Clerks who number tickets, invoices and legal papers need a hand stamp that inks itself, prints a six-figure number and moves on to the next by itself. Some papers are issued in pairs, so the clerk must also be able to print the same number again at will. The stamp stands on the paper, is pressed down with one hand and rises by itself. It works in dry offices with ordinary stamp ink, often beside a stack of clean forms, so ink must stay off fingers and desk.

Buyers keep such a stamp for decades and expect it to be repairable, with the weight and finish of a good instrument. It is a premium product, and cost comes after working life and feel. We expect to sell 500 a year.

The maker is a small instrument works with machining, sheet-metal work, heat treatment and hand finishing. It can call on foundries, moulders, platers, wood turners, spring makers and trade stockists.

| Need | Target or limit |
|---|---|
| Number | 000000 to 999999, one step per impression, or repeat |
| Figure height | at least 5 mm |
| Length of printed number | at most 40 mm, to fit the box on the forms |
| Size, with everything that moves in use | at most 230 high, 60 wide, 110 mm deep |
| Mass | at most 0.9 kg |
| Hand travel | at most 45 mm |
| Hand force until the type meets the paper | at most 35 N, counting or repeating |
| Heavy push with the type on the paper | 150 N without damage |
| Ink in use | nothing inked comes outside the base |
| Re-inking and setting the number | no tools, both hands free |
| Life | 100,000 impressions |

The designer's answer:

**What the brief asks of the works**

Each stroke must ink the type, print, and change the number while the type touches neither pad nor paper. Three loads matter: 150 N through the handle into the type, the springs that the hand works against, and the knock when the counting gear is tripped.

**Getting the type from ink to paper**

1. *Turn the head over, with the pad fixed above it.* A pad on a swinging arm needs a much shorter stroke, but it carries wet felt out past the base at every stroke, which the brief forbids. I keep the felt face down in a box. The figures rest up against it, and the head turns half round on its way down.

2. *Wheels 28 mm over the type.* Figures are 5.6 mm high and 3.1 mm wide. At a wheel pitch of 6.5 mm the number is 5 × 6.5 + 3.1 = 35.6 mm long. The type on the neighbouring faces stays 1 mm off the paper.

3. *A stroke of 39 mm.* The type tops out 67 mm above the paper, 0.5 mm into the felt, and 67 − 28 = 39. The collar would meet the frame 0.6 mm later, so the hand's force goes into the type.

4. *Pins in a shaped channel turn the head.* A rack and pinion with 3 mm of straight travel at each end would have 33 mm to roll half a turn, a pitch radius of 33/π = 10.5 mm. It starts and stops abruptly and needs separate locks. Instead, each cheek of the head has two 3 mm hardened pins, set 8 mm to one side of the shaft. They run in a straight channel, roll round a tooth and enter a straight channel again. The last 2.3 mm at least are straight, against smearing. A ground land closes the play there to 0.12 mm, which holds the head within 1 degree. The plates are case-hardened 16MnCr5.

**Counting without a false step**

5. *One pawl with six fingers.* Separate transfer pinions would need a second shaft and five more toothed pieces. Here each finger stands 5.5 degrees, or 1.3 mm, further out than the last. Ratchet teeth are 0.8 mm deep, so an idle finger clears them by 0.5 mm. When the units finger drops into its ratchet's one deep notch, the tens finger engages, and so on up the row.

6. *The stroke itself winds the pawl back.* The pawl sits on a swing that turns with the head. After about 135 degrees a wing on the shaft meets a stud and is held for the last 45. On the way up a spring brings the swing home and steps the wheels, clear of pad and paper. Its rate is 206,000 × 1⁴ / (64 × 14.2 × 3.6) = 63 N·mm/rad. Fitted with 85 degrees of wind it gives 93 N·mm at home and about 140 at full travel.

7. *Detents that are barred.* A round nose lines up each wheel. The pawl pin passes behind the detents and stops them lifting except in the middle of a step, so a wheel cannot run on when the handle is let fly.

8. *Repeat moves the stud.* A lever shifts it beyond the wing's reach. Its upright arm is thinned to a 1.2 mm spring blade that drops into one of two notches, so it needs no separate catch.

**Carrying the push, and rising again**

9. *A yoke outside a standing frame.* The yoke slides on a 10 mm post, and its 5 mm shaft runs in slots in the frame. At 150 N each leg takes 75 N. If the shaft carried all of it at mid-span, 75 × 39.5 / 12.0 = 247 MPa, half of the 490 MPa or so at which hardened and tempered C45 yields; the quill round it helps. Beside the collar the yoke sees 75 × 26.5 / 63 = 32 MPa, and the sand-cast brass yields at about 80. The handle bears on the sleeve's shoulder, so its wooden thread is spared.

10. *Return spring of 0.9 mm wire.* At 0.43 N/mm it is compressed 21 mm at rest and 60 mm at the paper: 9 and 26 N. A flat on the post lets air in and out of the handle.

**Ink and stylus with both hands free**

11. *A latch at 29.8 mm.* It turns into a groove in the post. The type is then nearly 9 mm above the paper and clear of the pad, and the drawer slides out by its knob. At rest the type stands inside the drawer's rim and locks it in. In count the swing is then half way, which frees the detents for setting the wheels with a stylus.

**Making 500 a year**

Dies would not pay at this number.

- Frame and yoke: sand-cast brass, milled and polished; open sides keep the frame's mass down.
- Turning plates, ratchets, pawl, selector: laser cut, the pawl bent, then hardened and ground where they work.
- Carrier and swing: S355 sheet, laser cut, bent, then reamed in line; holes stay clear of the bends.
- Detents, drawer leaf, click spring: spring steel, laser cut, the last two bent. The leaf's corners are chamfered 0.5 mm at both ends: left square, those at its tip would overlap the rounded corners of its pocket by nearly 0.2 mm.
- Latch: laser-cut brass.
- Wheels: turned from brass that can be riveted, then milled and engraved.
- Post, sleeve, shaft, quill, hub, spacers, pins, knobs, stud, pivot screw: turned or ground from bar.
- Wing, gate, drawer: milled.
- Handle: turned rosewood, varnished. Pad: cut felt.
- Coil springs: wound to order.
- Bought: the other screws, E-clips, wave washer, dowels, anchor pins, shims.

**Order of assembly**

1. Rivet a ratchet to each wheel, countersinks outward; the pegs then fit one way only.
2. Solder the hub to the swing; its flat times the wing to the pawl.
3. Build the head: turn pins, detents and their rod in the carrier, then swing, wheels, shims, spacer and swing spring, then the quill. Wind the spring and press in its anchor pin.
4. Add click spring, pawl spring, pawl and pin. Try the head on the bench.
5. Fit sleeve, selector, gate and latch to the yoke.
6. Screw the post to the frame, lower the yoke over it and slide in the inked drawer.
7. Bring in the head from the side, pass the shaft through with its wing pressed on, and tighten the set screw.
8. Slide the turning plates up over the pins and screw them fast.
9. Drop in the return spring and screw on the handle. Oil lightly and test every carry. Every screw is set with locking varnish as it goes in.

**Check against the brief**

- Number, step and repeat: met by layout; every carry to be tested.
- Figure height: met, 5.6 mm.
- Number length: met, 35.6 mm.
- Size: met, 209 high and 95 deep. The base is 49 wide, but the pawl's tab swings past it in mid-stroke, making about 54.
- Mass: met, 0.75 kg.
- Hand travel: met, 39 mm.
- Hand force: met in repeat, where the return spring's 26 N leaves 9 N for friction. **Missed in count**: estimated peak 36 N pressed slowly and 47 N briskly. A weaker swing spring might not finish a six-wheel carry, and a softer return spring might not lift the head. So the turning plates' channel must turn the head more slowly while the wing is on the stud. Its shape and the new peak have to be worked out and tried, and the latch's groove may have to move.
- 150 N push: met by the sums above.
- Knock of the counting gear: **open**. I estimate that the swing's neck yields at a hand speed of about 0.65 m/s, which a hurried clerk may reach. The neck must be made stronger, or the stud must give under the blow.
- Rising by itself: **open**. Dry, the head may stick down, so the life test must also show how long an oiling lasts.
- Ink inside the base: met while the drawer is shut; the type sweeps a radius of 14.3 mm. **Missed** if the drawer slides out with the head down, as its leaf spring takes up lift but gives hardly any drag. The leaf must stand higher and drop into a groove in the box's roof, its depth and pull to be worked out.
- Re-inking: met. Setting: both hands are free, but **missed** on tools, as the wheels need a stylus. Fingers would get inked, so I must ask the buyer whether a stylus kept with the stamp will do.
- Life: to be tested. The swing spring is the doubt, at 32 × 140 / π = 1,430 MPa. Its fatigue life at that stress has to be worked out; if it falls short, the spring needs more coils and room for them.
- Repair: met by layout. The head comes out once the turning plates and shaft are off, and taking out its clips, click screws, spring anchor and quill frees the rest; a worn wheel is replaced with its riveted ratchet.
- Cost: not costed.

Trade-offs I accept:

- The works need oil.
- Leading zeros always print.

**Next, as the model that follows has none of this yet**

1. Bring the force in count within 35 N: holds up release.
2. Make the drawer stay shut: holds up release.
3. Hear the buyer on the stylus: holds up release.
4. Make the swing stand the knock: holds up release.
5. Work out the swing spring's fatigue life: holds up release.

design.py (build123d, millimetres) builds the pieces and their assembly, and ends with product, the parts list, where each made piece names the folder of its shop programs. Its other words: bodies: what moves as one, the first standing still; joins: how the copies of a body hold; joints: a tree, each at 0 in the pose drawn; after: joints that move first; holds_by: the pair that keeps a setting, or hand, or load; stops: copies that meet at the end of a range; followers: pushed along until they touch; springs: their two ends; order: each copy with the way it comes from, and how far; show: about six seconds of the product at work; comes_out: pulls right out; bends: pressed aside as the other moves; limbs: a latch, tab or flap that bends as part of its piece; yearly: how many are made in a year; spec: the ratings, loads, sizes and flows of such a product. Part 1 of 2:

FILE: design.py
"""Self-inking numbering stamp: the head turns over between pad and paper, and counts on as it rises."""
from math import asin, atan2, cos, degrees, hypot, radians, sin, sqrt

from build123d import *


FIT = 0.04  # running play, off the shaft
SEAM = 0.05  # play for solder
GRIP = 0.03  # a hole for a hardened dowel is reamed so much under
GAP = 0.2  # between machined faces that pass each other
CLEAR = 0.3  # the same beside a bent cheek
RIVET = 0.4  # depth of the countersink that a tenon is riveted into
KEY = 0.6  # depth of the flat on a soldered spigot, which sets it one way round and carries its torque
EDGE = 0.3  # broken edges
LEAD = 0.8  # lead-in of shaft and drawer
ROUND = 1.5  # corners of plates and cheeks
M2, M25, M3, M5, M14 = 2, 2.5, 3, 5, 14
THREAD = {M2: 0.4, M25: 0.45, M3: 0.5, M5: 0.8, M14: 1.5}  # pitches
RELIEF_W, ROOT = 1, 0.65  # least width of a thread relief, and its depth in pitches
SUNK_HEAD = 2.24  # a countersunk head, in thread diameters
PAN_H = 1.6  # an M2 pan head

# Frame, from the paper up
FRAME_L, FRAME_H, WALL = 70, 76.5, 3.5
BASE_W, BASE_H, WINDOW_W = 49, 4, 38
BOX_W, BOX_Z = 29.5, 62
WAIST, COVE_END, HIP, FOOT_H, FOOT_R = (9.5, 43), (12.5, 28), (17.5, 21.5), 7, 1.5
CORNER_R = 3.5  # inside corners
ROOM_L, ROOM_TOP, ROOM_R, SKIRT = 46, 72, 2.5, 2.5  # cored room in the box, between the drawer's ledges
BOSS_D, BOSS_TOP_D, BOSS_H, BOSS_STEP = 25, 22.5, 1.5, 0.5
SHAFT_D, SHAFT_Z, STROKE = 5, 53, 39
OVERRUN = 0.6  # travel left when the type meets the paper
SLOT_L = 46  # guide slots
SLOT_Z = SHAFT_Z + (SHAFT_D - FIT - SLOT_L) / 2
INNER_L = FRAME_L - 2 * WALL
POST_Z = FRAME_H + BOSS_H

# Turn-over gear
PIN_D, PIN_L, PIN_X, PIN_ARM = 3, 6, 5, 8
PINS = [(x, -PIN_ARM) for x in (-PIN_X, PIN_X)]
PIN_END = INNER_L / 2 - 2 * GAP
PLATE_W, PLATE_T, PLATE_UP, PLATE_DOWN = 26, 2.8, 23, 28
CHANNEL_W, CHANNEL_PLAY, CHANNEL_END, MOUTH_Y = 2 * PIN_X + PIN_D + FIT, 0.25, 24, 17.5
HUMP_Y, HUMP, RAMP_Y, RAMP_END, NOTCH_R = 9.2, (-2.8, 0.3), 8.7, (8.4, 6.8), 1.5
TOOTH = [(11.2, 6.8), (11.2, 3.35), (7.6, 3.35), (3, 0.5)]
LAND_Y, LAND_L, LAND_PLAY = -12, 2.8, 0.08  # takes up most of the play, so that the type meets the paper flat
TOOTH_Z = SHAFT_Z - STROKE / 2
PLATE_SCREWS, PLATE_SCREW_HOLE, PLATE_SCREW_L = [(x, -17.5) for x in (-9.8, 9.8)], 2.7, 6

# Wheels, each with a star for its detent and a ratchet for the pawl
NUMBER = (9, 0, 9, 1, 0, 0)  # as set, units first
WHEEL_R, WHEEL_W, RELIEF, NAVE_D, NAVE_L = 14, 3.2, 0.7, 9, 1.9
HOLLOW_IN, HOLLOW_OUT, HOLLOW = 5.5, 12, 2.4
STAR_R, STAR_ROOT, STAR_FLANK, STAR_FILLET, STAR_T = 12.2, 9.9, 7, 1, 1.4
PEG_D, PEG_PLAY, PEGS = 2, 0.1, [(0, 8), (-7, -4)]  # they take the ratchet one way only; their riveted heads take up the play
RATCHET_R, RATCHET_ROOT, RATCHET_T = 12.8, 12, 1.8
RATCHET_TOOTH = [(RATCHET_ROOT, 0), (RATCHET_R, 0), (12.2, 28)]  # radius and angle
DEEP_NOTCH = [(RATCHET_ROOT, 0), (5.6, -2.1), (4.9, -3.4), (13, -7.2)]
TYPE_GRID, TYPE_LINE, TYPE_R = 1.25, 0.6, 1.1
FIGURES = [
    [[(0, 2), (1, 2), (1, -2), (0, -2)], [(0, 2), (-1, 2), (-1, -2), (0, -2)]],
    [[(0, -2), (0, 2)], [(0, 2), (-0.7, 1.3)]],
    [[(-1, 1), (-1, 2), (1, 2), (1, 0.4), (-1, -2)], [(-1, -2), (1, -2)]],
    [[(-1, 2), (1, 2), (1, 0), (-0.3, 0)], [(0, 0), (1, 0), (1, -2), (-1, -2)]],
    [[(-0.3, 2), (-1, -1)], [(-1, -1), (1, -1)], [(0.7, 0.2), (0.7, -2)]],
    [[(1, 2), (-1, 2)], [(-1, 2), (-1, 0.4)], [(-1, 0.4), (1, 0.4), (1, -2), (-1, -2)]],
    [[(0.7, 2), (-1, 2), (-1, -2), (1, -2), (1, 0.3), (0, 0.3)], [(0, 0.3), (-1, 0.3)]],
    [[(-1, 2), (1, 2)], [(1, 2), (-0.4, -2)]],
    [[(0, 2), (x, 2), (x, 0), (-x, 0), (-x, -2), (0, -2)] for x in (-1, 1)],
    [[(-0.7, -2), (1, -2), (1, 2), (-1, 2), (-1, -0.3), (0, -0.3)], [(0, -0.3), (1, -0.3)]],
]
STEP = 360 / len(FIGURES)
PITCH = WHEEL_W + STAR_T + NAVE_L
STACK = PITCH * len(NUMBER) / 2
WHEEL_Z = [STACK - NAVE_L - k * PITCH for k in range(len(NUMBER))]
RATCHET_Z, STAR_Z = [z + NAVE_L / 2 for z in WHEEL_Z], [z - STAR_T / 2 for z in WHEEL_Z]
SHIM_D, SHIM_T = 13, 0.2  # picked to leave the wheels 0.1 to 0.3 of end play

# Carrier, quill and swing, about the shaft
CARRIER_T, CARRIER_OUT = 2, INNER_L / 2 - PLATE_T - CLEAR
BACK_X, BACK_TOP, BACK_W = -15.5, -16.5, 7
BACK_Y, CARRIER_FLAT = BACK_TOP - BACK_W / 2, BACK_X + 2 * CARRIER_T  # its middle, and where the bend ends
CARRIER_CHEEK = [(CARRIER_FLAT, BACK_TOP - BACK_W), (-8, BACK_TOP - BACK_W), (9, -10.5), (9, -3), (4, 6.5), (-4, 6.5),
                 (CARRIER_FLAT, -6), (CARRIER_FLAT, BACK_TOP)]
QUILL_D, QUILL_L, QUILL_HOLE, QUILL_LEAD = 7, 2 * CARRIER_OUT - GAP, 3.4, 0.5
SWING_T, SWING_Y, SWING_X, SWING_W, SWING_TRAVEL = 1.5, -21, 11.5, 4, 50
SWING_OUT = STACK + CLEAR + SWING_T
SWING_BEND, SWING_NECK = 1.5 * SWING_T, -15.5  # the bar runs into each cheek by a rounded neck, which takes the wing's blow
SWING_FLAT = SWING_Y + SWING_T + SWING_BEND
SWING_CHEEK = [(SWING_X + SWING_W, SWING_FLAT), (16.5, -12), (6.5, 3), (2.5, 6.5), (-2.5, 6.5), (-6.5, 3), (-16.5, -13), (-16.5, BACK_TOP),
               (-12.5, BACK_TOP), (-4, -6.5), (3, -7), (7.5, SWING_NECK), (SWING_X, SWING_NECK), (SWING_X, SWING_FLAT)]
HUB_D, SPIGOT_D = 12, 10
HUB_L = CARRIER_OUT - CARRIER_T - SWING_OUT - CLEAR
HUB_Z = SWING_OUT + HUB_L / 2
SPACER = (HUB_D, QUILL_D + GAP, HUB_L)
FLAT_AT, FLAT_W, SET_SCREW_L = 2, 4, 4
ANCHOR_D, ANCHOR_L, CARRIER_ANCHOR, SWING_ANCHOR = 2, 5, (-9, -9), (9, -9)  # pins for the swing spring's legs
ANCHOR_HOLE = 1.98  # reamed, so that they are a press fit

# Pawl
ROD_D, CLIP_D, CLIP_GROOVE, CLIP_T, CLIP_SEAT = 2.5, 4.5, 1.9, 0.5, 0.55  # DIN 6799
PAWL_PIN, PAWL_PIN_L, EAR_HOLE, EAR_R = (13, -13.5), 46, 2.6, 2.75
PAWL_T, PAWL_BEND, PAWL_X, PAWL_TOP = 0.8, 1.2, 18.8, -13
NICK_H, NICK_W, NICK_Z = 0.8, 1.2, 15.2  # for the spring's leg; it keeps the coil between two detents
PAWL_OUT, PAWL_FOOT = SWING_OUT + CLEAR + PAWL_T, PAWL_PIN[1] - EAR_R
FINGER_W, FINGER_X, FINGER_KNEE = 1.1, PAWL_X - PAWL_T / 2, -5.5
FINGER_R, FINGER_AT, FINGER_STEP = 13.4, 93, 5.5  # about the pin; an idle finger clears the teeth by 0.5
POINT_W, POINT_L = 0.6, 4  # the fingers taper, so that they lead the pawl in between the wheels
PAWL_DROP = 29  # degrees, to the foot of a deep notch
PAWL_CLIPS = (-STACK, STACK)

# The pawl's tab, which stands out beside the frame
TAB_X, TAB_W, TAB_TIP, TAB_LIFT = 22.5, 9, 2, 32

# Detents and clicks
DETENT_ROD, DETENT_ROD_L, DETENT_T, DETENT_EYE, DETENT_LIFT = (-8, -15), 56, 1, 5.5, 10
DETENT_SPACER = (4, ROD_D + GAP / 2, PITCH - DETENT_T - GAP / 2)
NOSE_R, NOSE_AT, NOSE_ANGLE = 1.2, 11.4, -2 * STEP
TAIL_X, TAIL_PEG_L, TAIL_PEG_W = -9.8, 1.5, 1.4
DETENT_FACE = [(-5.5, -16.5), (-8.6, -21.5), (TAIL_X, -21.5), (TAIL_X, -13), (-7, -12.3), (1, -12.7), (2.5, -10.4), (4.1, -9.9), (6.4, -11), (10, -8.3)]
DETENT_BACK = [(12.7, -10), (12.7, -12), (9, -12), (5.8, -13.9), (1.8, -17.3)]  # the pawl pin bars it, save half way through a step
BAR_R = hypot(*PAWL_PIN) - ROD_D / 2 - GAP / 2
DETENT_CLIPS = (STAR_Z[-1] - DETENT_T / 2 - CLIP_SEAT, STAR_Z[0] + DETENT_T / 2 + CLIP_SEAT)
DETENT_SPRING_D, DETENT_WIRE, DETENT_COILS, DETENT_FREE, CUP_D, CUP_H = 2.5, 0.3, 7, 7, 2.7, 0.8
CUP_X = BACK_X + CARRIER_T - CUP_H
DETENT_SPRING_L = TAIL_X - CUP_X
CLICK_T, CLICK_BEND = 0.2, 0.8
CLICK_X, CLICK_Y, CLICK_ROOT, CLICK_TIP = BACK_X - CLICK_T / 2, -11.4, -14, -4.2
CLICK = [(CLICK_X, BACK_TOP - BACK_W), (CLICK_X, CLICK_Y), (CLICK_TIP, CLICK_Y)]  # drops behind a tooth, so that the wheel can't turn back
CLICK_SCREWS, CLICK_SCREW_L, CLICK_HOLE = [(BACK_Y, STAR_Z[k] - PITCH / 2) for k in (0, 4)], 3, 2.6  # wide holes, to set the clicks

# Yoke and gate, from the shaft up
ARCH_D, ARCH_Y, ARCH_Z, LEG_W, LEG_T = 12, 36, 65.5, 9.5, 5.5
YOKE_IN, YOKE_OUT, YOKE_CORNER, EYE_D = 35.5, 43.5, 2.5, 12
COLLAR_D, COLLAR_L, COLLAR_TOP = 23.5, 26, 72
COLLAR_Z = POST_Z + STROKE + OVERRUN - SHAFT_Z
NECK = [(19, ARCH_D), (14.5, 12.6), (10, 15.5), (5.5, 20.4)]  # place and width where the arch flares
ANKLE = [(20, LEG_W, LEG_T), (10, 10.2, 5.9), (0, 11.9, 7.3)]  # height, width and depth where the leg flares into its eye
GATE_Z, GATE_H, GATE_W, GATE_OUT, GATE_BAR, GATE_WINDOW = 59.5, 4.5, 15, 48.5, 2, 9.8
LUG_W, LUG_CHAMFER, GATE_NOTCH, GATE_R = 12.4, 0.6, 3.5, 1
WINDOW_R = 0.8  # corners inside the gate
PIVOT_Z, SEAT_D, SEAT_Y = 27.5, 8, 42.5
COLLAR_BORE, PIVOT_D = 13, 5

# Selector and wing
LEAN, LEVER_T, LEVER_HUB = 5, 2.5, 10
BLADE_L, BLADE_T, BLADE_ROOT, BLADE_TIP, BLADE_EYE, BLADE_R, BLADE_PULL = 47.5, 1.2, 5.5, 2.2, 5.5, 1, 3
ARM_L, ARM_W, ARM_EYE, ARM_ANGLE = 17, 4, 8, 211.5
STUD_D, STUD_L = 5, 6.5
SCREW_HEAD_D, SCREW_HEAD_H, SCREW_SLOT, SLOT_ANGLE = 6.5, 1.6, 1, 65
STUD_SHANK, KNOB_SHANK, SCREW_L = 3, 2.5, 5.5
SHOULDER = LEVER_T + GAP / 2
WING_T, WING_R = 3, 1.2
WING_HUB_D, WING_HUB_L, WING_SEAT, KNURL_D = 9, 3, 4.5, 5.08
WING_TOP = [(-14.5, 5), (-11, 3.3), (-7.5, 3.5), (-4.5, 8), (0, 9.5), (4.5, 7.5), (8, 2.5), (10.5, 3.5), (13, 8)]
WING_FLANK = [WING_TOP[-1], (18, 0), (21.5, -9.5)]
WING_UNDER = [WING_FLANK[-1], (17, -6.5), (12, -3.5), (7, -7), (0, -10), (-7, -7.5), (-11, -3.5), (-15, -2)]

# Post, sleeve, handle and latch
POST_D, POST_L, POST_TIP_D, POST_TIP_L, VENT = 10, 53, 7, 4, 0.3
POST_PLAY, POST_SEAT, POST_THREAD, POST_SCREW_L, POST_SCREW_HOLE = 0.08, 1, 16, 16, 5.5
LOCK, GROOVE_D = 29.8, 7.5  # latched here in count, the swing stands half way and frees the wheels for the stylus
SLEEVE_D, SLEEVE_H = 18, 10.5
SLEEVE_THREAD, STEM_D, STEM_L, SLIT_AT, SLIT_ANGLE = 10, 12, 42, 3.3, 205  # the stem lines the handle's waist
BEAD_R, BEAD_ROOT, BEAD_H, QUIRK_R = 11.6, 10.6, 3.2, 1.5
HANDLE_L, BULB_R = 73.5, 16.5
HANDLE_ARCS = [(BULB_R, -90), (24, -33), (26, 33), (180, 5), (45, 12.5)]  # radius and turn, from the crown down
HANDLE_BORE, HANDLE_DEPTH, HANDLE_THREAD, STEM_HOLE = 10, 66.5, 15, 12.1
SPRING_D, SPRING_WIRE, SPRING_COILS, SPRING_FREE = 9.5, 0.9, 24, 92
HANDLE_Z = SHAFT_Z + COLLAR_TOP + SLEEVE_H
SPRING_Z = POST_Z + POST_L
SPRING_L = HANDLE_Z + HANDLE_DEPTH - SPRING_Z
LATCH_T, LATCH_R, LATCH_AT, LATCH_TURN = 2.5, 0.4, (-3, -10), 13.5
LATCH_BACK = [(1, -10), (-3, -12), (-8, -12.8), (-13.5, -10), (-16.5, -3.5), (-20.5, 0)]
LATCH_HORN = [(-20.5, 1.8), (-17, 1.5), (-14.5, -1), (-12.5, -6)]
LATCH_NOSE = [(-9.5, -1), (-5.9, -1), (-5.1, -3)]
LATCH_THROAT = [(-7.5, -4.5), (-9, -7), (-7, -9), (-3.5, -8), (-1, -8.7), (1, -9)]
LATCH_PIN_D, LATCH_SHANK, LATCH_HEAD_D, LATCH_HEAD_H = 2.5, 2, 5.5, 1
RECESS_D, RECESS_H, WASHER_D, WASHER_H, WASHER_ROOM = 6.3, 2, 6, 0.5, 0.55
LATCH_PIN_L = COLLAR_TOP - COLLAR_Z - RECESS_H + WASHER_ROOM
GROOVE_Z = SHAFT_Z + COLLAR_TOP - LOCK - POST_Z - GAP / 2

# Pad drawer
DRAWER_L, DRAWER_H, DRAWER_R, PULL_THREAD, PULL_HOLE_L = 56, 7, 3, 4.5, 7
PAD_L, PAD_W, PAD_T, PAD_R, PAD_SINK, PAD_UP = 42, 14, 3, 3.5, 0.5, 0.3  # the felt stands back, clear of the sill
DRAWER_Z = SHAFT_Z + WHEEL_R - PAD_SINK - PAD_UP
LEAF, LEAF_W, LEAF_T, LEAF_BEND, LEAF_SCREW_L = [(0, -2.2), (0, 3), (2, 18), (0.3, 22)], 6, 0.4, 1.6, 4  # friction spring; its screwed end goes in first
LEAF_CORNER = 0.5  # chamfer that lets the leaf into its rounded nest
NEST_L, NEST_W, NEST_H, NEST_R, NEST_Y = 26, 7, 2.2, 2.5, 12
LEAF_AT = (9.8, NEST_Y, DRAWER_H - NEST_H)

# Knobs
PULL_D, PULL_L, PULL_DOME, PULL_NECK, PULL_Z = 9, 6.5, 2.5, 2, 4.8
KNOB_D, KNOB_L, KNOB_HEAD, KNOB_NECK, KNOB_FOOT, KNOB_FOOT_H = 6.6, 4.5, 1.8, 3.5, 5, 1
FLUTES, FLUTE_D, FLUTE_CIRCLE = 28, 1, 7.3  # straight knurl, cut as flutes

UP = (Align.CENTER, Align.CENTER, Align.MIN)
DOWN = (Align.CENTER, Align.CENTER, Align.MAX)


def polar(r, angle):
    return r * cos(radians(angle)), r * sin(radians(angle))


def leg_to(x, y, offset):
    """Direction and length of a spring's leg that bears beside the point x, y."""
    return degrees(atan2(y, x) + asin(offset / hypot(x, y))), round(sqrt(x * x + y * y - offset ** 2) + 1.5)


FINGER_ANGLES = [FINGER_AT - k * FINGER_STEP for k in range(len(NUMBER))]
FINGER_TIPS = [Vector(PAWL_PIN) + polar(FINGER_R + GAP / 2, angle) for angle in FINGER_ANGLES]
FINGERS = [[(FINGER_X, PAWL_TOP), (FINGER_X, FINGER_KNEE), (tip.X, tip.Y)] for tip in FINGER_TIPS]

# Torsion springs: wire, coil radius, whole turns, fixed leg, moving leg
SWING_WIRE, SWING_COIL_R, PAWL_WIRE, PAWL_COIL_R = 1, 7.1, 0.4, 1.7
SWING_LEG, PAWL_LEG = SWING_COIL_R + (SWING_WIRE + ANCHOR_D) / 2, PAWL_COIL_R + PAWL_WIRE / 2
SWING_SPRING = (SWING_WIRE, SWING_COIL_R, 3, leg_to(*CARRIER_ANCHOR, SWING_LEG), leg_to(*SWING_ANCHOR, -SWING_LEG))
PAWL_SPRING = (PAWL_WIRE, PAWL_COIL_R, 6, leg_to(SWING_X + SWING_W - PAWL_PIN[0], SWING_Y + SWING_T - PAWL_PIN[1], PAWL_LEG),
               leg_to(PAWL_X - PAWL_T - PAWL_PIN[0], NICK_H - EAR_R, -PAWL_LEG))
COIL_GAP, SWING_COIL_Z, PAWL_COIL_Z = 0.1, CARRIER_T - CARRIER_OUT + 0.6, 12


def threaded(d, length):
    """A threaded end below z = 0, with its relief and its chamfer."""
    relief = max(THREAD[d], RELIEF_W)
    with BuildPart() as end:
        with Locations((0, 0, -length)):
            Cylinder(d / 2, length - relief, align=UP)
        chamfer(edges().sort_by(Axis.Z)[0], 0.6 * THREAD[d])
        Cylinder(d / 2 - ROOT * THREAD[d], relief, align=DOWN)
    return end.part


def tenon(d, length, play=0):
    """A tenon below z = 0, riveted flush into a countersink."""
    with BuildPart() as end:
        Cylinder((d - play) / 2, length, align=DOWN)
        with Locations((0, 0, -length)):
            Cone(d / 2 + RIVET, (d - play) / 2, RIVET + play / 2, align=UP)
    return end.part


def keyed(d):
    """The section of a spigot or its hole, with a flat toward -x."""
    with BuildSketch() as section:
        Circle(d / 2)
        split(bisect_by=Plane.YZ.offset(KEY - d / 2))
    return section.sketch


def frame_outline():
    with BuildSketch() as outline:
        with BuildLine():
            cove = ThreePointArc((BOX_W / 2, BOX_Z), WAIST, COVE_END)
            hip = TangentArc(COVE_END, HIP, tangent=cove % 1)
            foot = TangentArc(HIP, (BASE_W / 2, FOOT_H), tangent=hip % 1)
            Polyline(foot @ 1, (BASE_W / 2, 0), (0, 0), (0, FRAME_H), (BOX_W / 2, FRAME_H), cove @ 0)
        make_face()
        mirror(about=Plane.YZ)
        fillet(vertices().group_by(Axis.Y)[0], FOOT_R)
    return outline.sketch


def frame_room():
    with BuildPart() as room:
        with BuildSketch():
            RectangleRounded(BOX_W - 2 * SKIRT, ROOM_L, CORNER_R)
        extrude(amount=ROOM_TOP)
        fillet(edges().group_by(Axis.Z)[-1], ROOM_R)
    return room.part


def make_frame():
    with BuildPart() as frame:
        with BuildSketch(Plane.XZ):
            add(frame_outline())
        extrude(amount=FRAME_L / 2, both=True)
        with BuildSketch(Plane.YZ):
            with Locations((0, (BASE_H + BOX_Z) / 2)):
                RectangleRounded(INNER_L, BOX_Z - BASE_H, CORNER_R)
            with Locations((0, DRAWER_Z + DRAWER_H / 2)):  # way for the drawer
                RectangleRounded(DRAWER_L + GAP, DRAWER_H + GAP, DRAWER_R + GAP / 2)
        extrude(amount=BASE_W, both=True, mode=Mode.SUBTRACT)
        with BuildSketch():
            RectangleRounded(WINDOW_W, INNER_L, CORNER_R)
        extrude(amount=BASE_H + CORNER_R, mode=Mode.SUBTRACT)
        add(frame_room(), mode=Mode.SUBTRACT)
        with Locations((0, 0, FRAME_H)):
            Cylinder(BOSS_D / 2, BOSS_H - BOSS_STEP, align=UP)
            Cylinder(BOSS_TOP_D / 2, BOSS_H, align=UP)
        with Locations((0, 0, POST_Z)):  # seat for the post
            Hole(POST_D / 2, POST_SEAT)
        with Locations(CEILING):
            CounterSinkHole(POST_SCREW_HOLE / 2, SUNK_HEAD * M5 / 2, counter_sink_angle=90)
        with BuildSketch(Plane.XZ), Locations((0, SLOT_Z)):
            SlotOverall(SLOT_L, SHAFT_D, rotation=90)
        extrude(amount=FRAME_L, both=True, mode=Mode.SUBTRACT)
        for end in ENDS:
            with Locations(end), Locations(*PLATE_SCREWS):
                CounterSinkHole(PLATE_SCREW_HOLE / 2, SUNK_HEAD * M25 / 2, WALL + 1, 90)
    return frame.part

def make_post():
    with BuildPart() as post:
        Cylinder(POST_TIP_D / 2, POST_L + POST_TIP_L, align=UP)
        with Locations((0, 0, -POST_SEAT)):
            Cylinder((POST_D - POST_PLAY) / 2, POST_SEAT + POST_L, align=UP)
            Cylinder(M5 / 2, POST_THREAD, align=UP, mode=Mode.SUBTRACT)
        with BuildSketch(Plane.XY.offset(GROOVE_Z)):
            Circle(POST_D)
            Circle(GROOVE_D / 2, mode=Mode.SUBTRACT)
        extrude(amount=LATCH_T + GAP, mode=Mode.SUBTRACT)
        with Locations((0, POST_D - VENT)):  # flat that lets the air in and out of the handle
            Box(POST_D, POST_D, 2 * POST_L, mode=Mode.SUBTRACT)
    return post.part


def make_turning_plate():
    x, land, wide = CHANNEL_W / 2, CHANNEL_W / 2 + LAND_PLAY, CHANNEL_W / 2 + CHANNEL_PLAY
    with BuildPart() as plate:
        with BuildSketch(), Locations((0, (PLATE_UP - PLATE_DOWN) / 2)):
            RectangleRounded(PLATE_W, PLATE_UP + PLATE_DOWN, ROUND)
        extrude(amount=PLATE_T)
        with BuildSketch():  # ramps start and end the turn gently; between them the pins roll round the tooth
            with BuildLine():
                FilletPolyline((-wide, HUMP_Y), (-wide, CHANNEL_END), (x, CHANNEL_END), (x, RAMP_Y), radius=CORNER_R)
                TangentArc((-wide, HUMP_Y), HUMP, tangent=(0, -1))
                TangentArc((x, RAMP_Y), RAMP_END, tangent=(0, -1))
                FilletPolyline(RAMP_END, *TOOTH, radius=NOTCH_R)
                Polyline(TOOTH[-1], (TOOTH[-1][0], 0), (HUMP[0], 0), HUMP)
            make_face()
            mirror(about=Plane.XZ)
            Polygon((-wide, MOUTH_Y), (x, MOUTH_Y), (x + 1, PLATE_UP), (-wide - 1, PLATE_UP), align=None)
            with Locations((0, LAND_Y)):
                Polygon((-wide, LAND_L), (-wide, -LAND_L), (-land, -LAND_L / 2), (-land, LAND_L / 2), align=None, mode=Mode.SUBTRACT)
        extrude(amount=PLATE_T, dir=(0, 0, 1), mode=Mode.SUBTRACT)
        with Locations(*PLATE_SCREWS):
            Hole(M25 / 2)
    return plate.part


def make_drawer():
    with BuildPart() as drawer:
        with BuildSketch(Plane.YZ), Locations((0, DRAWER_H / 2)):
            RectangleRounded(DRAWER_L, DRAWER_H, DRAWER_R)
        extrude(amount=BOX_W / 2, both=True)
        chamfer(faces().sort_by(Axis.X)[-1].edges(), LEAD)
        with BuildSketch():
            RectangleRounded(PAD_W, PAD_L, PAD_R)
        extrude(amount=PAD_UP + PAD_T, mode=Mode.SUBTRACT)
        with BuildSketch(Plane.XY.offset(DRAWER_H)), Locations((0, NEST_Y)):
            RectangleRounded(NEST_L, NEST_W, NEST_R)
        extrude(amount=-NEST_H, mode=Mode.SUBTRACT)
        with Locations(LEAF_AT):
            Hole(M2 / 2)
        with Locations(PULL):
            Hole(M25 / 2, PULL_HOLE_L)
    return drawer.part


def make_pad():
    with BuildPart() as pad:
        with BuildSketch():
            RectangleRounded(PAD_W, PAD_L, PAD_R)
        extrude(amount=PAD_T)
    return pad.part


def make_drawer_spring():
    with BuildPart() as leaf:
        with BuildSketch():
            add(folded(LEAF, LEAF_T, LEAF_BEND))
        extrude(amount=LEAF_W / 2, both=True)
        corners = [(y, z) for y in (LEAF[0][1] - GAP, LEAF[-1][1] + GAP) for z in (-LEAF_W / 2 - GAP, LEAF_W / 2 + GAP)]
        with BuildSketch(Plane.YZ), Locations(*corners):  # squares on edge, set out by the gap, cut the chamfers
            RegularPolygon(LEAF_CORNER + 2 * GAP, 4)
        extrude(amount=NEST_H, both=True, mode=Mode.SUBTRACT)
        with Locations(Plane.YZ):
            Hole((M2 + GAP) / 2)
    return leaf.part


def make_drawer_knob():
    r, neck = PULL_D / 2, PULL_NECK / 2
    with BuildPart() as knob:
        with BuildSketch(Plane.XZ):
            with BuildLine():
                dome = RadiusArc((r, 0.5), (neck, PULL_DOME), -4)
                Polyline(dome @ 1, (neck, PULL_DOME + 1), (r, PULL_L - 1), (r, PULL_L - EDGE), (r - EDGE, PULL_L), (0, PULL_L), (0, 0), (r, 0), dome @ 0)
            make_face()
        revolve()
        add(threaded(M25, PULL_THREAD))
    return knob.part


def yoke_casting(stock=0):
    """The yoke in full round sections, before its inside is cut away."""
    with BuildPart() as casting:
        for y, width in NECK:
            with BuildSketch(Plane.XZ.offset(y)), Locations((0, ARCH_Z)):
                Ellipse(width / 2, ARCH_D / 2)
        loft()
        with BuildLine(Plane.YZ):
            Polyline((-ARCH_Y, GATE_Z), (-ARCH_Y, ARCH_Z), (-NECK[0][0], ARCH_Z))
        with BuildSketch(Plane.XY.offset(GATE_Z)), Locations((0, -ARCH_Y)):
            Circle(ARCH_D / 2)
        sweep(transition=Transition.RIGHT)
        with BuildSketch(Plane.XY.offset(GATE_Z)), Locations((0, -ARCH_Y)):
            Ellipse(LEG_W / 2, LEG_T)
        extrude(amount=ANKLE[0][0] - GATE_Z)
        for z, width, depth in ANKLE:
            with BuildSketch(Plane.XY.offset(z)), Locations((0, -ARCH_Y)):
                Ellipse(width / 2, depth)
        loft()
        with BuildSketch(Plane.XZ.offset(YOKE_IN - stock)):
            Circle(EYE_D / 2)
        extrude(amount=YOKE_OUT - YOKE_IN + 2 * stock)
        mirror(about=Plane.XZ)
        with BuildSketch(Plane.XY.offset(COLLAR_Z - stock)):
            Ellipse(COLLAR_D / 2, COLLAR_L / 2)
        extrude(amount=COLLAR_TOP - COLLAR_Z + 2 * stock)
        with BuildSketch(Plane.XZ.offset(ARCH_Y)), Locations((0, PIVOT_Z)):
            Circle(SEAT_D / 2)
        extrude(amount=SEAT_Y - ARCH_Y + 2 * stock)
    return casting.part


def make_yoke():
    with BuildPart() as yoke:
        add(yoke_casting())
        with BuildSketch(Plane.XY.offset(GATE_Z)):  # lug for the gate
            with Locations((0, -(YOKE_IN + SEAT_Y) / 2)):
                Rectangle(LUG_W, SEAT_Y - YOKE_IN)
            chamfer(vertices().group_by(Axis.Y)[0], LUG_CHAMFER)
            with Locations((0, -SEAT_Y)):
                Rectangle(GATE_NOTCH, 2 * (YOKE_OUT - SEAT_Y))
        extrude(amount=GATE_H)
        with BuildSketch(Plane.YZ):
            RectangleRounded(2 * YOKE_IN, 2 * COLLAR_Z, YOKE_CORNER)
        extrude(amount=COLLAR_D, both=True, mode=Mode.SUBTRACT)
        with BuildSketch(Plane.XZ.offset(SEAT_Y)), Locations((0, PIVOT_Z)):  # notches for count and repeat
            for lean in (-LEAN, LEAN):
                Rectangle(GATE_NOTCH, BLADE_L, lean, (Align.CENTER, Align.MIN))
        extrude(amount=YOKE_OUT - SEAT_Y, mode=Mode.SUBTRACT)
        with BuildSketch(Plane.XY.offset(COLLAR_Z)):  # its flat turns the sleeve's slit to the latch
            add(keyed(COLLAR_BORE), rotation=SLIT_ANGLE)
        extrude(amount=COLLAR_TOP - COLLAR_Z, mode=Mode.SUBTRACT)
        with Locations(Plane.XZ):
            Hole(SHAFT_D / 2)
        with Locations(Plane.XZ.offset(SEAT_Y)), Locations((0, PIVOT_Z)):
            Hole(M3 / 2, ARCH_D)
        with Locations(Location((*LATCH_AT, COLLAR_Z), (180, 0, 0))):
            CounterBoreHole(LATCH_PIN_D / 2, RECESS_D / 2, RECESS_H)
    return yoke.part


def make_gate():
    depth = GATE_OUT - YOKE_IN
    with BuildPart() as gate:
        with BuildSketch():
            with Locations((0, -depth / 2)):
                Rectangle(GATE_W, depth)
            fillet(vertices(), GATE_R)
            for width, reach in ((LUG_W + GAP / 2, SEAT_Y - YOKE_IN), (GATE_WINDOW, depth - GATE_BAR)):
                RectangleRounded(width, 2 * reach, WINDOW_R, mode=Mode.SUBTRACT)
        extrude(amount=GATE_H)
    return gate.part


def make_sleeve():
    with BuildPart() as sleeve:
        extrude(keyed(COLLAR_BORE - SEAM), COLLAR_TOP - COLLAR_Z - GAP, dir=(0, 0, -1))
        Cylinder(SLEEVE_D / 2, SLEEVE_H, align=UP)
        add(Location((0, 0, SLEEVE_H), (180, 0, 0)) * threaded(M14, SLEEVE_THREAD))
        Cylinder(STEM_D / 2, SLEEVE_H + STEM_L, align=UP)
        Hole(POST_D / 2)
        with Locations((SLIT_AT + SLEEVE_D / 2, 0, -GAP)):  # slit for the latch
            Box(SLEEVE_D, SLEEVE_D, LATCH_T + 2 * GAP, align=UP, mode=Mode.SUBTRACT)
    return sleeve.part


def make_handle():
    with BuildPart() as handle:
        with BuildSketch(Plane.XZ):
            with BuildLine():
                end, heading = (0, HANDLE_L), (1, 0)
                Polyline((BEAD_ROOT, 0), (0, 0), end)
                for radius, turn in HANDLE_ARCS:
                    arc = JernArc(end, heading, radius, turn)
                    end, heading = arc @ 1, arc % 1
                RadiusArc(end, (BEAD_ROOT, BEAD_H), QUIRK_R)
                ThreePointArc((BEAD_ROOT, BEAD_H), (BEAD_R, BEAD_H / 2), (BEAD_ROOT, 0))
            make_face()
        revolve()
        Cylinder(HANDLE_BORE / 2, HANDLE_DEPTH, align=UP, mode=Mode.SUBTRACT)
        Cylinder(STEM_HOLE / 2, STEM_L + 1, align=UP, mode=Mode.SUBTRACT)
        Cylinder(M14 / 2, HANDLE_THREAD, align=UP, mode=Mode.SUBTRACT)
    return handle.part


def tube(outside, bore, length):
    with BuildPart() as part:
        Cylinder(outside / 2, length, align=UP)
        Hole(bore / 2)
    return part.part


def make_return_spring():
    return tube(SPRING_D, SPRING_D - 2 * SPRING_WIRE, SPRING_L)


def make_latch():
    with BuildPart() as latch:
        with BuildSketch():
            with BuildLine():
                back, horn, throat = Spline(LATCH_BACK), Spline(LATCH_HORN), Spline(LATCH_THROAT)
                Line(back @ 1, horn @ 0)
                Polyline(horn @ 1, *LATCH_NOSE, throat @ 0)
                Line(throat @ 1, back @ 0)
            make_face()
            fillet(vertices(), LATCH_R)
        extrude(amount=LATCH_T, dir=(0, 0, 1))
        with Locations((*LATCH_AT, LATCH_T)):
            CounterSinkHole(LATCH_SHANK / 2, LATCH_SHANK / 2 + RIVET, counter_sink_angle=90)
    return latch.part


def make_latch_pin():
    with BuildPart() as pin:
        Cylinder((LATCH_PIN_D - FIT) / 2, LATCH_PIN_L, align=UP)
        with Locations((0, 0, LATCH_PIN_L)):
            Cylinder(LATCH_HEAD_D / 2, LATCH_HEAD_H, align=UP)
        add(tenon(LATCH_SHANK, LATCH_T))
    return pin.part


def make_selector():
    with BuildPart() as selector:
        with BuildSketch():
            Circle(LEVER_HUB / 2)
            Polygon((BLADE_ROOT / 2, 0), (BLADE_TIP / 2, BLADE_L), (-BLADE_TIP / 2, BLADE_L), (-BLADE_ROOT / 2, 0), align=None)
            Rectangle(ARM_L, ARM_W, ARM_ANGLE, (Align.MIN, Align.CENTER))
            with Locations(polar(ARM_L, ARM_ANGLE)):
                Circle(ARM_EYE / 2)
            with Locations((0, BLADE_L)):
                Circle(BLADE_EYE / 2)
            Circle(PIVOT_D / 2, mode=Mode.SUBTRACT)
        extrude(amount=LEVER_T)
        with BuildSketch(Plane.YZ), Locations((LEVER_HUB / 2, BLADE_T)):  # thinned to a spring blade
            RectangleRounded(BLADE_L - (LEVER_HUB + BLADE_EYE) / 2, LEVER_T, BLADE_R, align=Align.MIN)
        extrude(amount=LEVER_HUB / 2, both=True, mode=Mode.SUBTRACT)
        for at, d in ((polar(ARM_L, ARM_ANGLE), STUD_SHANK), ((0, BLADE_L), KNOB_SHANK)):
            with Locations(Location((*at, 0), (180, 0, 0))):
                CounterSinkHole(d / 2, d / 2 + RIVET, counter_sink_angle=90)
    return selector.part


def make_stud():
    with BuildPart() as stud:
        Cylinder(STUD_D / 2, STUD_L, align=UP)
        chamfer(edges().sort_by(Axis.Z)[-1], EDGE)
        add(tenon(STUD_SHANK, LEVER_T))
    return stud.part


def screw_head():
    r = SCREW_HEAD_D / 2
    with BuildPart() as head:
        with BuildSketch(Plane.XZ):
            with BuildLine():
                dome = TangentArc((0, SCREW_HEAD_H), (r, 1), tangent=(1, 0))
                Polyline(dome @ 1, (r, 0), (0, 0), dome @ 0)
            make_face()
        revolve()
    return head.part


def make_pivot_screw():
    with BuildPart() as screw:
        add(screw_head())
        Cylinder((PIVOT_D - FIT) / 2, SHOULDER, align=DOWN)
        add(Pos(0, 0, -SHOULDER) * threaded(M3, SCREW_L))
        with Locations((0, 0, SCREW_HEAD_H)):
            Box(2 * SCREW_HEAD_D, SCREW_SLOT, 2 * SCREW_SLOT, mode=Mode.SUBTRACT)
    return screw.part


def make_selector_knob():
    with BuildPart() as knob:
        with Locations((0, 0, KNOB_L)):
            Cylinder(KNOB_D / 2, KNOB_HEAD, align=DOWN)
        chamfer(edges().filter_by(GeomType.CIRCLE), EDGE)
        with PolarLocations(FLUTE_CIRCLE / 2, FLUTES):
            Hole(FLUTE_D / 2)
        Cylinder(KNOB_NECK / 2, KNOB_L, align=UP)
        Cylinder(KNOB_FOOT / 2, KNOB_FOOT_H, align=UP)
        add(tenon(KNOB_SHANK, LEVER_T))
    return knob.part


def make_wing():
    with BuildPart() as wing:
        with BuildSketch(Plane.XY.offset(WING_HUB_L)):
            with BuildLine():
                for points in (WING_TOP, WING_FLANK, WING_UNDER):
                    Spline(points)
                Line(WING_UNDER[-1], WING_TOP[0])
            make_face()
            fillet(vertices(), WING_R)
        extrude(amount=WING_T, dir=(0, 0, 1))
        Cylinder(WING_HUB_D / 2, WING_HUB_L, align=UP)
        with BuildSketch():  # its flat times the count
            Circle(SHAFT_D / 2)
            split(bisect_by=Plane.YZ.offset(-FLAT_AT))
        extrude(amount=WING_SEAT + 0.5, mode=Mode.SUBTRACT)
    return wing.part


def make_shaft():
    with BuildPart() as shaft:
        Cylinder((SHAFT_D - FIT) / 2, 2 * (YOKE_OUT + GAP))
        chamfer(edges().sort_by(Axis.Z)[0], LEAD)
        with BuildSketch(Plane.XY.offset(YOKE_OUT + GAP)):  # straight knurl for the wing, drawn plain
            Circle(KNURL_D / 2)
            split(bisect_by=Plane.YZ.offset(-FLAT_AT))
        extrude(amount=WING_SEAT)
        with Locations((-FLAT_AT - SHAFT_D / 2, 0, HUB_Z)):  # flat for the set screw
            Box(SHAFT_D, SHAFT_D, FLAT_W, mode=Mode.SUBTRACT)
    return shaft.part


def stroke_of(points, width, radius):
    """A line of even width with round ends and round bends."""
    with BuildSketch() as line:
        with BuildLine():
            FilletPolyline(points, radius=radius) if len(points) > 2 else Line(points)
            offset(amount=width / 2)
        make_face()
    return line.sketch


def figure(n):
    with BuildSketch() as face:
        for points in FIGURES[n]:
            add(stroke_of([Vector(p) * TYPE_GRID for p in points], TYPE_LINE, TYPE_R))
    return face.sketch


def star():
    with BuildSketch() as outline:
        with BuildLine():
            for n in range(len(FIGURES)):
                for side in (-1, 1):
                    RadiusArc(polar(STAR_ROOT, n * STEP), polar(STAR_R, (n + side / 2) * STEP), -side * STAR_FLANK)
        make_face()
        fillet(vertices().sort_by_distance((0, 0))[:len(FIGURES)], STAR_FILLET)
    return outline.sketch


def make_wheel():
    with BuildPart() as wheel:
        with BuildSketch(Plane.XY.offset(-STAR_T)):
            RegularPolygon(WHEEL_R - RELIEF, len(FIGURES), major_radius=False)
        extrude(amount=-WHEEL_W)
        for n in range(len(FIGURES)):  # mirrored type, which does the printing
            land = Plane((0, WHEEL_R, -STAR_T - WHEEL_W / 2), x_dir=(0, 0, 1), z_dir=(0, -1, 0))
            with BuildSketch(Rot(Z=-n * STEP) * land.location):
                add(figure(n))
        extrude(amount=RELIEF + GAP)
        with BuildSketch(Plane.XY.offset(-STAR_T - WHEEL_W)):
            Circle(HOLLOW_OUT)
            Circle(HOLLOW_IN, mode=Mode.SUBTRACT)
        extrude(amount=HOLLOW, mode=Mode.SUBTRACT)
        extrude(star(), STAR_T, dir=(0, 0, -1))
        Cylinder((NAVE_D - FIT) / 2, NAVE_L, align=UP)
        with Locations(*PEGS):
            add(Rot(X=180) * tenon(PEG_D, RATCHET_T, PEG_PLAY))
        Hole(QUILL_D / 2)
    return wheel.part


def make_ratchet():
    with BuildPart() as ratchet:
        with BuildSketch():
            Polygon(*[polar(r, angle + n * STEP) for n in range(len(FIGURES)) for r, angle in RATCHET_TOOTH], align=None)
            with BuildLine():  # the deep notch's face follows the fingers' sweep
                RadiusArc(*DEEP_NOTCH[:2], -FINGER_R)
                Polyline(*DEEP_NOTCH[1:], DEEP_NOTCH[0])
            make_face(mode=Mode.SUBTRACT)
            Circle(NAVE_D / 2 + SEAM, mode=Mode.SUBTRACT)
        extrude(amount=RATCHET_T, dir=(0, 0, 1))
        with Locations(Plane.XY.offset(RATCHET_T)), Locations(*PEGS):
            CounterSinkHole(PEG_D / 2, PEG_D / 2 + RIVET, counter_sink_angle=90)
    return ratchet.part


def folded(points, thickness, radius):
    """The section of a bent sheet, from its middle line and its inside radius."""
    with BuildSketch() as section:
        with BuildLine():
            FilletPolyline(points, radius=radius + thickness / 2)
        trace(line_width=thickness)
    return section.sketch


def cheek(corners):
    """A cheek's outline, from one end of its bend round to the other."""
    with BuildSketch() as outline:
        with BuildLine():
            FilletPolyline(corners, radius=ROUND)
            Line(corners[-1], corners[0])
        make_face()
    return outline.sketch

def make_carrier():
    x, z = BACK_X + CARRIER_T / 2, CARRIER_OUT - CARRIER_T / 2
    with BuildPart() as carrier:
        with BuildSketch(Plane.XZ.offset(-BACK_TOP)):
            add(folded([(x, 0), (x, z), (CARRIER_FLAT + 1, z)], CARRIER_T, CARRIER_T))
        extrude(amount=BACK_W)
        with BuildSketch(Plane.XY.offset(CARRIER_OUT)):
            add(cheek(CARRIER_CHEEK))
        extrude(amount=-CARRIER_T)
        mirror(about=Plane.XY)
        Hole(QUILL_D / 2)
        with Locations(*PINS):
            Hole((PIN_D - GRIP) / 2)
        with Locations(DETENT_ROD):
            Hole(ROD_D / 2)
        with Locations(CARRIER_ANCHOR):
            Cylinder(ANCHOR_HOLE / 2, CARRIER_OUT, align=DOWN, mode=Mode.SUBTRACT)
        with Locations(*CUPS):
            Cylinder(CUP_D / 2, CUP_H, align=UP, mode=Mode.SUBTRACT)
        with Locations(Plane.YZ), Locations(*CLICK_SCREWS):
            Hole(M2 / 2)
    return carrier.part


def make_quill():
    """The head's own axle, which the shaft slides through."""
    with BuildPart() as quill:
        Cylinder((QUILL_D - FIT) / 2, QUILL_L)
        chamfer(edges().filter_by(GeomType.CIRCLE), QUILL_LEAD)
        Hole(SHAFT_D / 2)
        with Locations((0, 0, HUB_Z)):  # the set screw passes here, and keeps the quill in
            Cylinder(QUILL_HOLE / 2, QUILL_D, rotation=(0, -90, 0), align=UP, mode=Mode.SUBTRACT)
    return quill.part


def make_swing():
    y, z = SWING_Y + SWING_T / 2, SWING_OUT - SWING_T / 2
    with BuildPart() as swing:
        with BuildSketch(Plane.YZ.offset(SWING_X)):
            add(folded([(y, 0), (y, z), (SWING_FLAT + 1, z)], SWING_T, SWING_BEND))
        extrude(amount=SWING_W)
        with BuildSketch(Plane.XY.offset(SWING_OUT)):
            add(cheek(SWING_CHEEK))
        extrude(amount=-SWING_T)
        mirror(about=Plane.XY)
        Hole(QUILL_D / 2)
        extrude(keyed(SPIGOT_D), SWING_OUT, mode=Mode.SUBTRACT)  # its flat times the hub's set screw, and so the wing
        with Locations(PAWL_PIN):
            Hole(ROD_D / 2)
        with Locations(SWING_ANCHOR):
            Cylinder(ANCHOR_HOLE / 2, SWING_OUT, align=DOWN, mode=Mode.SUBTRACT)
    return swing.part


def make_hub():
    with BuildPart() as hub:
        Cylinder(HUB_D / 2, HUB_L)
        extrude(keyed(SPIGOT_D - SEAM), HUB_L / 2 + SWING_T, dir=(0, 0, -1))
        Hole(QUILL_D / 2)
        Cylinder(M3 / 2, HUB_D, rotation=(0, -90, 0), align=UP, mode=Mode.SUBTRACT)
    return hub.part


def make_spacer():
    return tube(*SPACER)


def make_pawl():
    x, bend, ear = FINGER_X, PAWL_BEND + PAWL_T, PAWL_OUT - PAWL_T / 2
    tab_y = PAWL_FOOT - bend + PAWL_T / 2
    with BuildPart() as pawl:
        for finger, z in zip(FINGERS, RATCHET_Z):  # each finger is set a step further out, for the carry
            with BuildSketch(Plane.XY.offset(z)):
                add(folded(finger, PAWL_T, PAWL_BEND))
                with Locations(PAWL_PIN):  # tips ground to one radius; the detents finish each step
                    Circle(FINGER_R, mode=Mode.INTERSECT)
        extrude(amount=FINGER_W / 2, both=True)
        for (_, knee, tip), z in zip(FINGERS, RATCHET_Z):  # their points
            along = Vector(knee) - tip
            with BuildSketch(Plane((*tip, z), along, along.cross(Axis.Z.direction))):
                Polygon((0, POINT_W / 2), (POINT_L, FINGER_W / 2), (0, FINGER_W), align=None)
                mirror(about=Plane.XZ)
        extrude(amount=PAWL_T, both=True, mode=Mode.SUBTRACT)
        with BuildSketch(Plane.XZ.offset(-PAWL_PIN[1])):  # ears
            for side in (-1, 1):
                add(folded([(PAWL_PIN[0], side * ear), (x, side * ear), (x, side * RATCHET_Z[0])], PAWL_T, PAWL_BEND))
        extrude(amount=EAR_R, both=True)
        with Locations((*PAWL_PIN, ear), (*PAWL_PIN, -ear)):
            Cylinder(EAR_R, PAWL_T)
            Hole(EAR_HOLE / 2)
        with Locations((x, (PAWL_FOOT + PAWL_TOP) / 2)):
            Box(PAWL_T, PAWL_TOP - PAWL_FOOT, 2 * RATCHET_Z[0])
        with Locations((x, PAWL_FOOT, NICK_Z)):
            Box(PAWL_T, 2 * NICK_H, NICK_W, mode=Mode.SUBTRACT)
        with BuildSketch():  # tab, which lifts the fingers for cleaning
            add(folded([(x, PAWL_PIN[1]), (x, tab_y), (x + bend, tab_y)], PAWL_T, PAWL_BEND))
        extrude(amount=TAB_W / 2, both=True)
        with BuildSketch(Plane.XZ.offset(-tab_y)):
            Polygon((x + bend, -TAB_W / 2), (TAB_X, -TAB_TIP / 2), (TAB_X, TAB_TIP / 2), (x + bend, TAB_W / 2), align=None)
        extrude(amount=PAWL_T / 2, both=True)
    return pawl.part


def rod(length, clips):
    """A ground rod with grooves for E-clips, whose outer faces lie at the given places."""
    with BuildPart() as part:
        add(dowel(ROD_D - FIT, length, Align.CENTER))
        with Locations((0, 0, clips[0]), (0, 0, clips[1] - CLIP_SEAT)):
            add(tube(CLIP_D, CLIP_GROOVE, CLIP_SEAT), mode=Mode.SUBTRACT)
    return part.part


def make_pawl_pin():
    return rod(PAWL_PIN_L, PAWL_CLIPS)


def make_detent_rod():
    return rod(DETENT_ROD_L, DETENT_CLIPS)


def make_detent():
    with BuildPart() as detent:
        with BuildSketch():
            with BuildLine():
                Polyline(*DETENT_FACE, *DETENT_BACK)
                RadiusArc(DETENT_BACK[-1], DETENT_FACE[0], BAR_R)
            make_face()
            with Locations(polar(NOSE_AT, NOSE_ANGLE)):
                Circle(NOSE_R)
            with Locations((TAIL_X, BACK_Y)):
                Rectangle(2 * TAIL_PEG_L, TAIL_PEG_W)
            with Locations(DETENT_ROD):
                Circle(DETENT_EYE / 2)
                Circle(ROD_D / 2, mode=Mode.SUBTRACT)
        extrude(amount=DETENT_T / 2, both=True)
    return detent.part


def make_detent_spacer():
    return tube(*DETENT_SPACER)


def make_detent_spring():
    return tube(DETENT_SPRING_D, DETENT_SPRING_D - 2 * DETENT_WIRE, DETENT_SPRING_L)


def make_click_spring():
    """An angle of spring strip with a prong for each ratchet."""
    with BuildPart() as strip:
        with BuildSketch(Plane.XY.offset(RATCHET_Z[-1] - FINGER_W / 2)):
            add(folded(CLICK, CLICK_T, CLICK_BEND))
        extrude(amount=RATCHET_Z[0] - RATCHET_Z[-1] + FINGER_W, dir=(0, 0, 1))
        with Locations(*[(CLICK_ROOT, CLICK_Y, z - PITCH / 2) for z in RATCHET_Z[:-1]]):
            Box(-CLICK_ROOT, 1, PITCH - FINGER_W, align=(Align.MIN, Align.CENTER, Align.CENTER), mode=Mode.SUBTRACT)
        with Locations(Plane.YZ), Locations(*CLICK_SCREWS):
            Hole(CLICK_HOLE / 2)
    return strip.part


def coil_path(wire, radius, turns, fixed, moving):
    turns += (180 + fixed[0] - moving[0]) / 360
    coil = Rot(Z=fixed[0] - 90) * Helix(wire + COIL_GAP, turns * (wire + COIL_GAP), radius, lefthand=True)
    return Wire([Line(coil @ 0 + polar(*fixed[::-1]), coil @ 0), coil, Line(coil @ 1, coil @ 1 + polar(*moving[::-1]))])


def torsion_spring(sizes):
    path = coil_path(*sizes)
    with BuildPart() as spring:
        with BuildSketch(Plane(path @ 0, z_dir=path % 0)):
            Circle(sizes[0] / 2)
        sweep(path=path)
    return spring.part


def make_swing_spring():
    return torsion_spring(SWING_SPRING)


def make_pawl_spring():
    return torsion_spring(PAWL_SPRING)


def dowel(d, length, align):
    with BuildPart() as pin:
        Cylinder(d / 2, length, align=align)
        chamfer(edges().filter_by(GeomType.CIRCLE), d / 10)
    return pin.part


def sunk_screw(d, length):
    with BuildPart() as screw:
        Cone(d / 2, SUNK_HEAD * d / 2, (SUNK_HEAD - 1) * d / 2, align=DOWN)
        Cylinder(d / 2, length, align=DOWN)
    return screw.part


def pan_screw(length):
    with BuildPart() as screw:
        Cylinder(M2, PAN_H, align=UP)
        fillet(edges().sort_by(Axis.Z)[-1], PAN_H / 2)
        Cylinder(M2 / 2, length, align=DOWN)
    return screw.part


ENDS = [Rot(Z=turn) * Location((0, -FRAME_L / 2, TOOTH_Z), (90, 0, 0)) for turn in (0, 180)]
CEILING = Location((0, 0, DRAWER_Z + DRAWER_H + GAP / 2), (180, 0, 0))
PULL = Location((-BOX_W / 2, 0, PULL_Z), (0, -90, 0))
LEAF_SEAT = Pos(0, 0, DRAWER_Z) * Location(LEAF_AT, 90)
HEAD = Location((0, 0, SHAFT_Z), (90, 0, 0))
LEVER = HEAD * Location((0, PIVOT_Z, SEAT_Y), -LEAN)
COLLAR = Pos(0, 0, SHAFT_Z + COLLAR_TOP)
WASHER = Pos(*LATCH_AT, SHAFT_Z + COLLAR_Z + RECESS_H - WASHER_H)
WHEELS = [HEAD * Location((0, 0, z), n * STEP) for z, n in zip(WHEEL_Z, NUMBER)]
CUPS = [Location((CUP_X, BACK_Y, z), (0, 90, 0)) for z in STAR_Z]
CLICK_SEATS = [HEAD * Location((BACK_X - CLICK_T, *at), (0, -90, 0)) for at in CLICK_SCREWS]
SWING_COIL = HEAD * Pos(0, 0, SWING_COIL_Z)
PAWL_COIL = HEAD * Pos(*PAWL_PIN, PAWL_COIL_Z)

if __name__ == "__main__":
    plate, wheel, ratchet = make_turning_plate(), make_wheel(), make_ratchet()
    detent, detent_spacer, detent_spring = make_detent(), make_detent_spacer(), make_detent_spring()
    plate_screw, click_screw = sunk_screw(M25, PLATE_SCREW_L), pan_screw(CLICK_SCREW_L)
    pin, anchor = dowel(PIN_D, PIN_L, DOWN), dowel(ANCHOR_D, ANCHOR_L, UP)
    shim, clip = tube(SHIM_D, QUILL_D, SHIM_T), tube(CLIP_D, CLIP_GROOVE, CLIP_T)
    assembly = Compound(children=[
        Location() * make_frame(),  # Frame-1
        Pos(0, 0, POST_Z) * make_post(),  # Post-1
        CEILING * sunk_screw(M5, POST_SCREW_L),  # Post screw-1
        *[Location((0, y, TOOTH_Z), (90, 0, 0)) * plate for y in (PLATE_T - INNER_L / 2, INNER_L / 2)],  # Turning plate
        *[end * Pos(at) * plate_screw for end in ENDS for at in PLATE_SCREWS],  # Plate screw
        Pos(0, 0, DRAWER_Z) * make_drawer(),  # Drawer-1
        Pos(0, 0, DRAWER_Z + PAD_UP) * make_pad(),  # Pad-1
        LEAF_SEAT * Location((0, 0, LEAF_T / 2), (0, -90, 0)) * make_drawer_spring(),  # Drawer spring-1
        LEAF_SEAT * Pos(0, 0, LEAF_T) * pan_screw(LEAF_SCREW_L),  # Drawer screw-1
        Pos(0, 0, DRAWER_Z) * PULL * make_drawer_knob(),  # Drawer knob-1
        Pos(0, 0, SHAFT_Z) * make_yoke(),  # Yoke-1
        Pos(0, -YOKE_IN, SHAFT_Z + GATE_Z) * make_gate(),  # Gate-1
        COLLAR * Rot(Z=SLIT_ANGLE) * make_sleeve(),  # Sleeve-1
        Pos(0, 0, HANDLE_Z) * make_handle(),  # Handle-1
        Pos(0, 0, SPRING_Z) * make_return_spring(),  # Return spring-1
        COLLAR * make_latch(),  # Latch-1
        COLLAR * Location((*LATCH_AT, 0), (180, 0, 0)) * make_latch_pin(),  # Latch pin-1
        WASHER * tube(WASHER_D, M25 + GAP, WASHER_H),  # Wave washer-1
        LEVER * make_selector(),  # Selector-1
        LEVER * Pos(*polar(ARM_L, ARM_ANGLE), LEVER_T) * make_stud(),  # Stud-1
        LEVER * Pos(0, BLADE_L, LEVER_T) * make_selector_knob(),  # Selector knob-1
        LEVER * Location((0, 0, SHOULDER), SLOT_ANGLE) * make_pivot_screw(),  # Pivot screw-1
        HEAD * Pos(0, 0, YOKE_OUT + GAP) * make_wing(),  # Wing-1
        HEAD * make_shaft(),  # Shaft-1
        HEAD * make_carrier(),  # Carrier-1
        *[HEAD * Rot(Y=turn) * Pos(*at, PIN_END) * pin for turn in (0, 180) for at in PINS],  # Turn pin
        HEAD * make_quill(),  # Quill-1
        HEAD * Pos(DETENT_ROD) * make_detent_rod(),  # Detent rod-1
        *[HEAD * Pos(0, 0, z) * detent for z in STAR_Z],  # Detent
        *[HEAD * Pos(*DETENT_ROD, z + DETENT_T / 2 + GAP / 4) * detent_spacer for z in STAR_Z[1:]],  # Detent spacer
        *[HEAD * cup * detent_spring for cup in CUPS],  # Detent spring
        HEAD * make_click_spring(),  # Click spring-1
        *[seat * click_screw for seat in CLICK_SEATS],  # Click screw
        *[place * wheel for place in WHEELS],  # Wheel
        *[place * ratchet for place in WHEELS],  # Ratchet
        *[HEAD * Pos(0, 0, z) * shim for z in (STACK, -STACK - SHIM_T)],  # Shim
        HEAD * make_swing(),  # Swing-1
        HEAD * Pos(0, 0, HUB_Z) * make_hub(),  # Hub-1
        HEAD * Location((-FLAT_AT - SET_SCREW_L, 0, HUB_Z), (0, -90, 0)) * dowel(M3, SET_SCREW_L, DOWN),  # Set screw-1
        HEAD * Pos(0, 0, -SWING_OUT - HUB_L) * make_spacer(),  # Spacer-1
        HEAD * Pos(*CARRIER_ANCHOR, -CARRIER_OUT) * anchor,  # Anchor pin-1
        HEAD * Pos(*SWING_ANCHOR, SWING_T - SWING_OUT - ANCHOR_L) * anchor,  # Anchor pin-2
        SWING_COIL * make_swing_spring(),  # Swing spring-1
        HEAD * make_pawl(),  # Pawl-1
        HEAD * Pos(PAWL_PIN) * make_pawl_pin(),  # Pawl pin-1
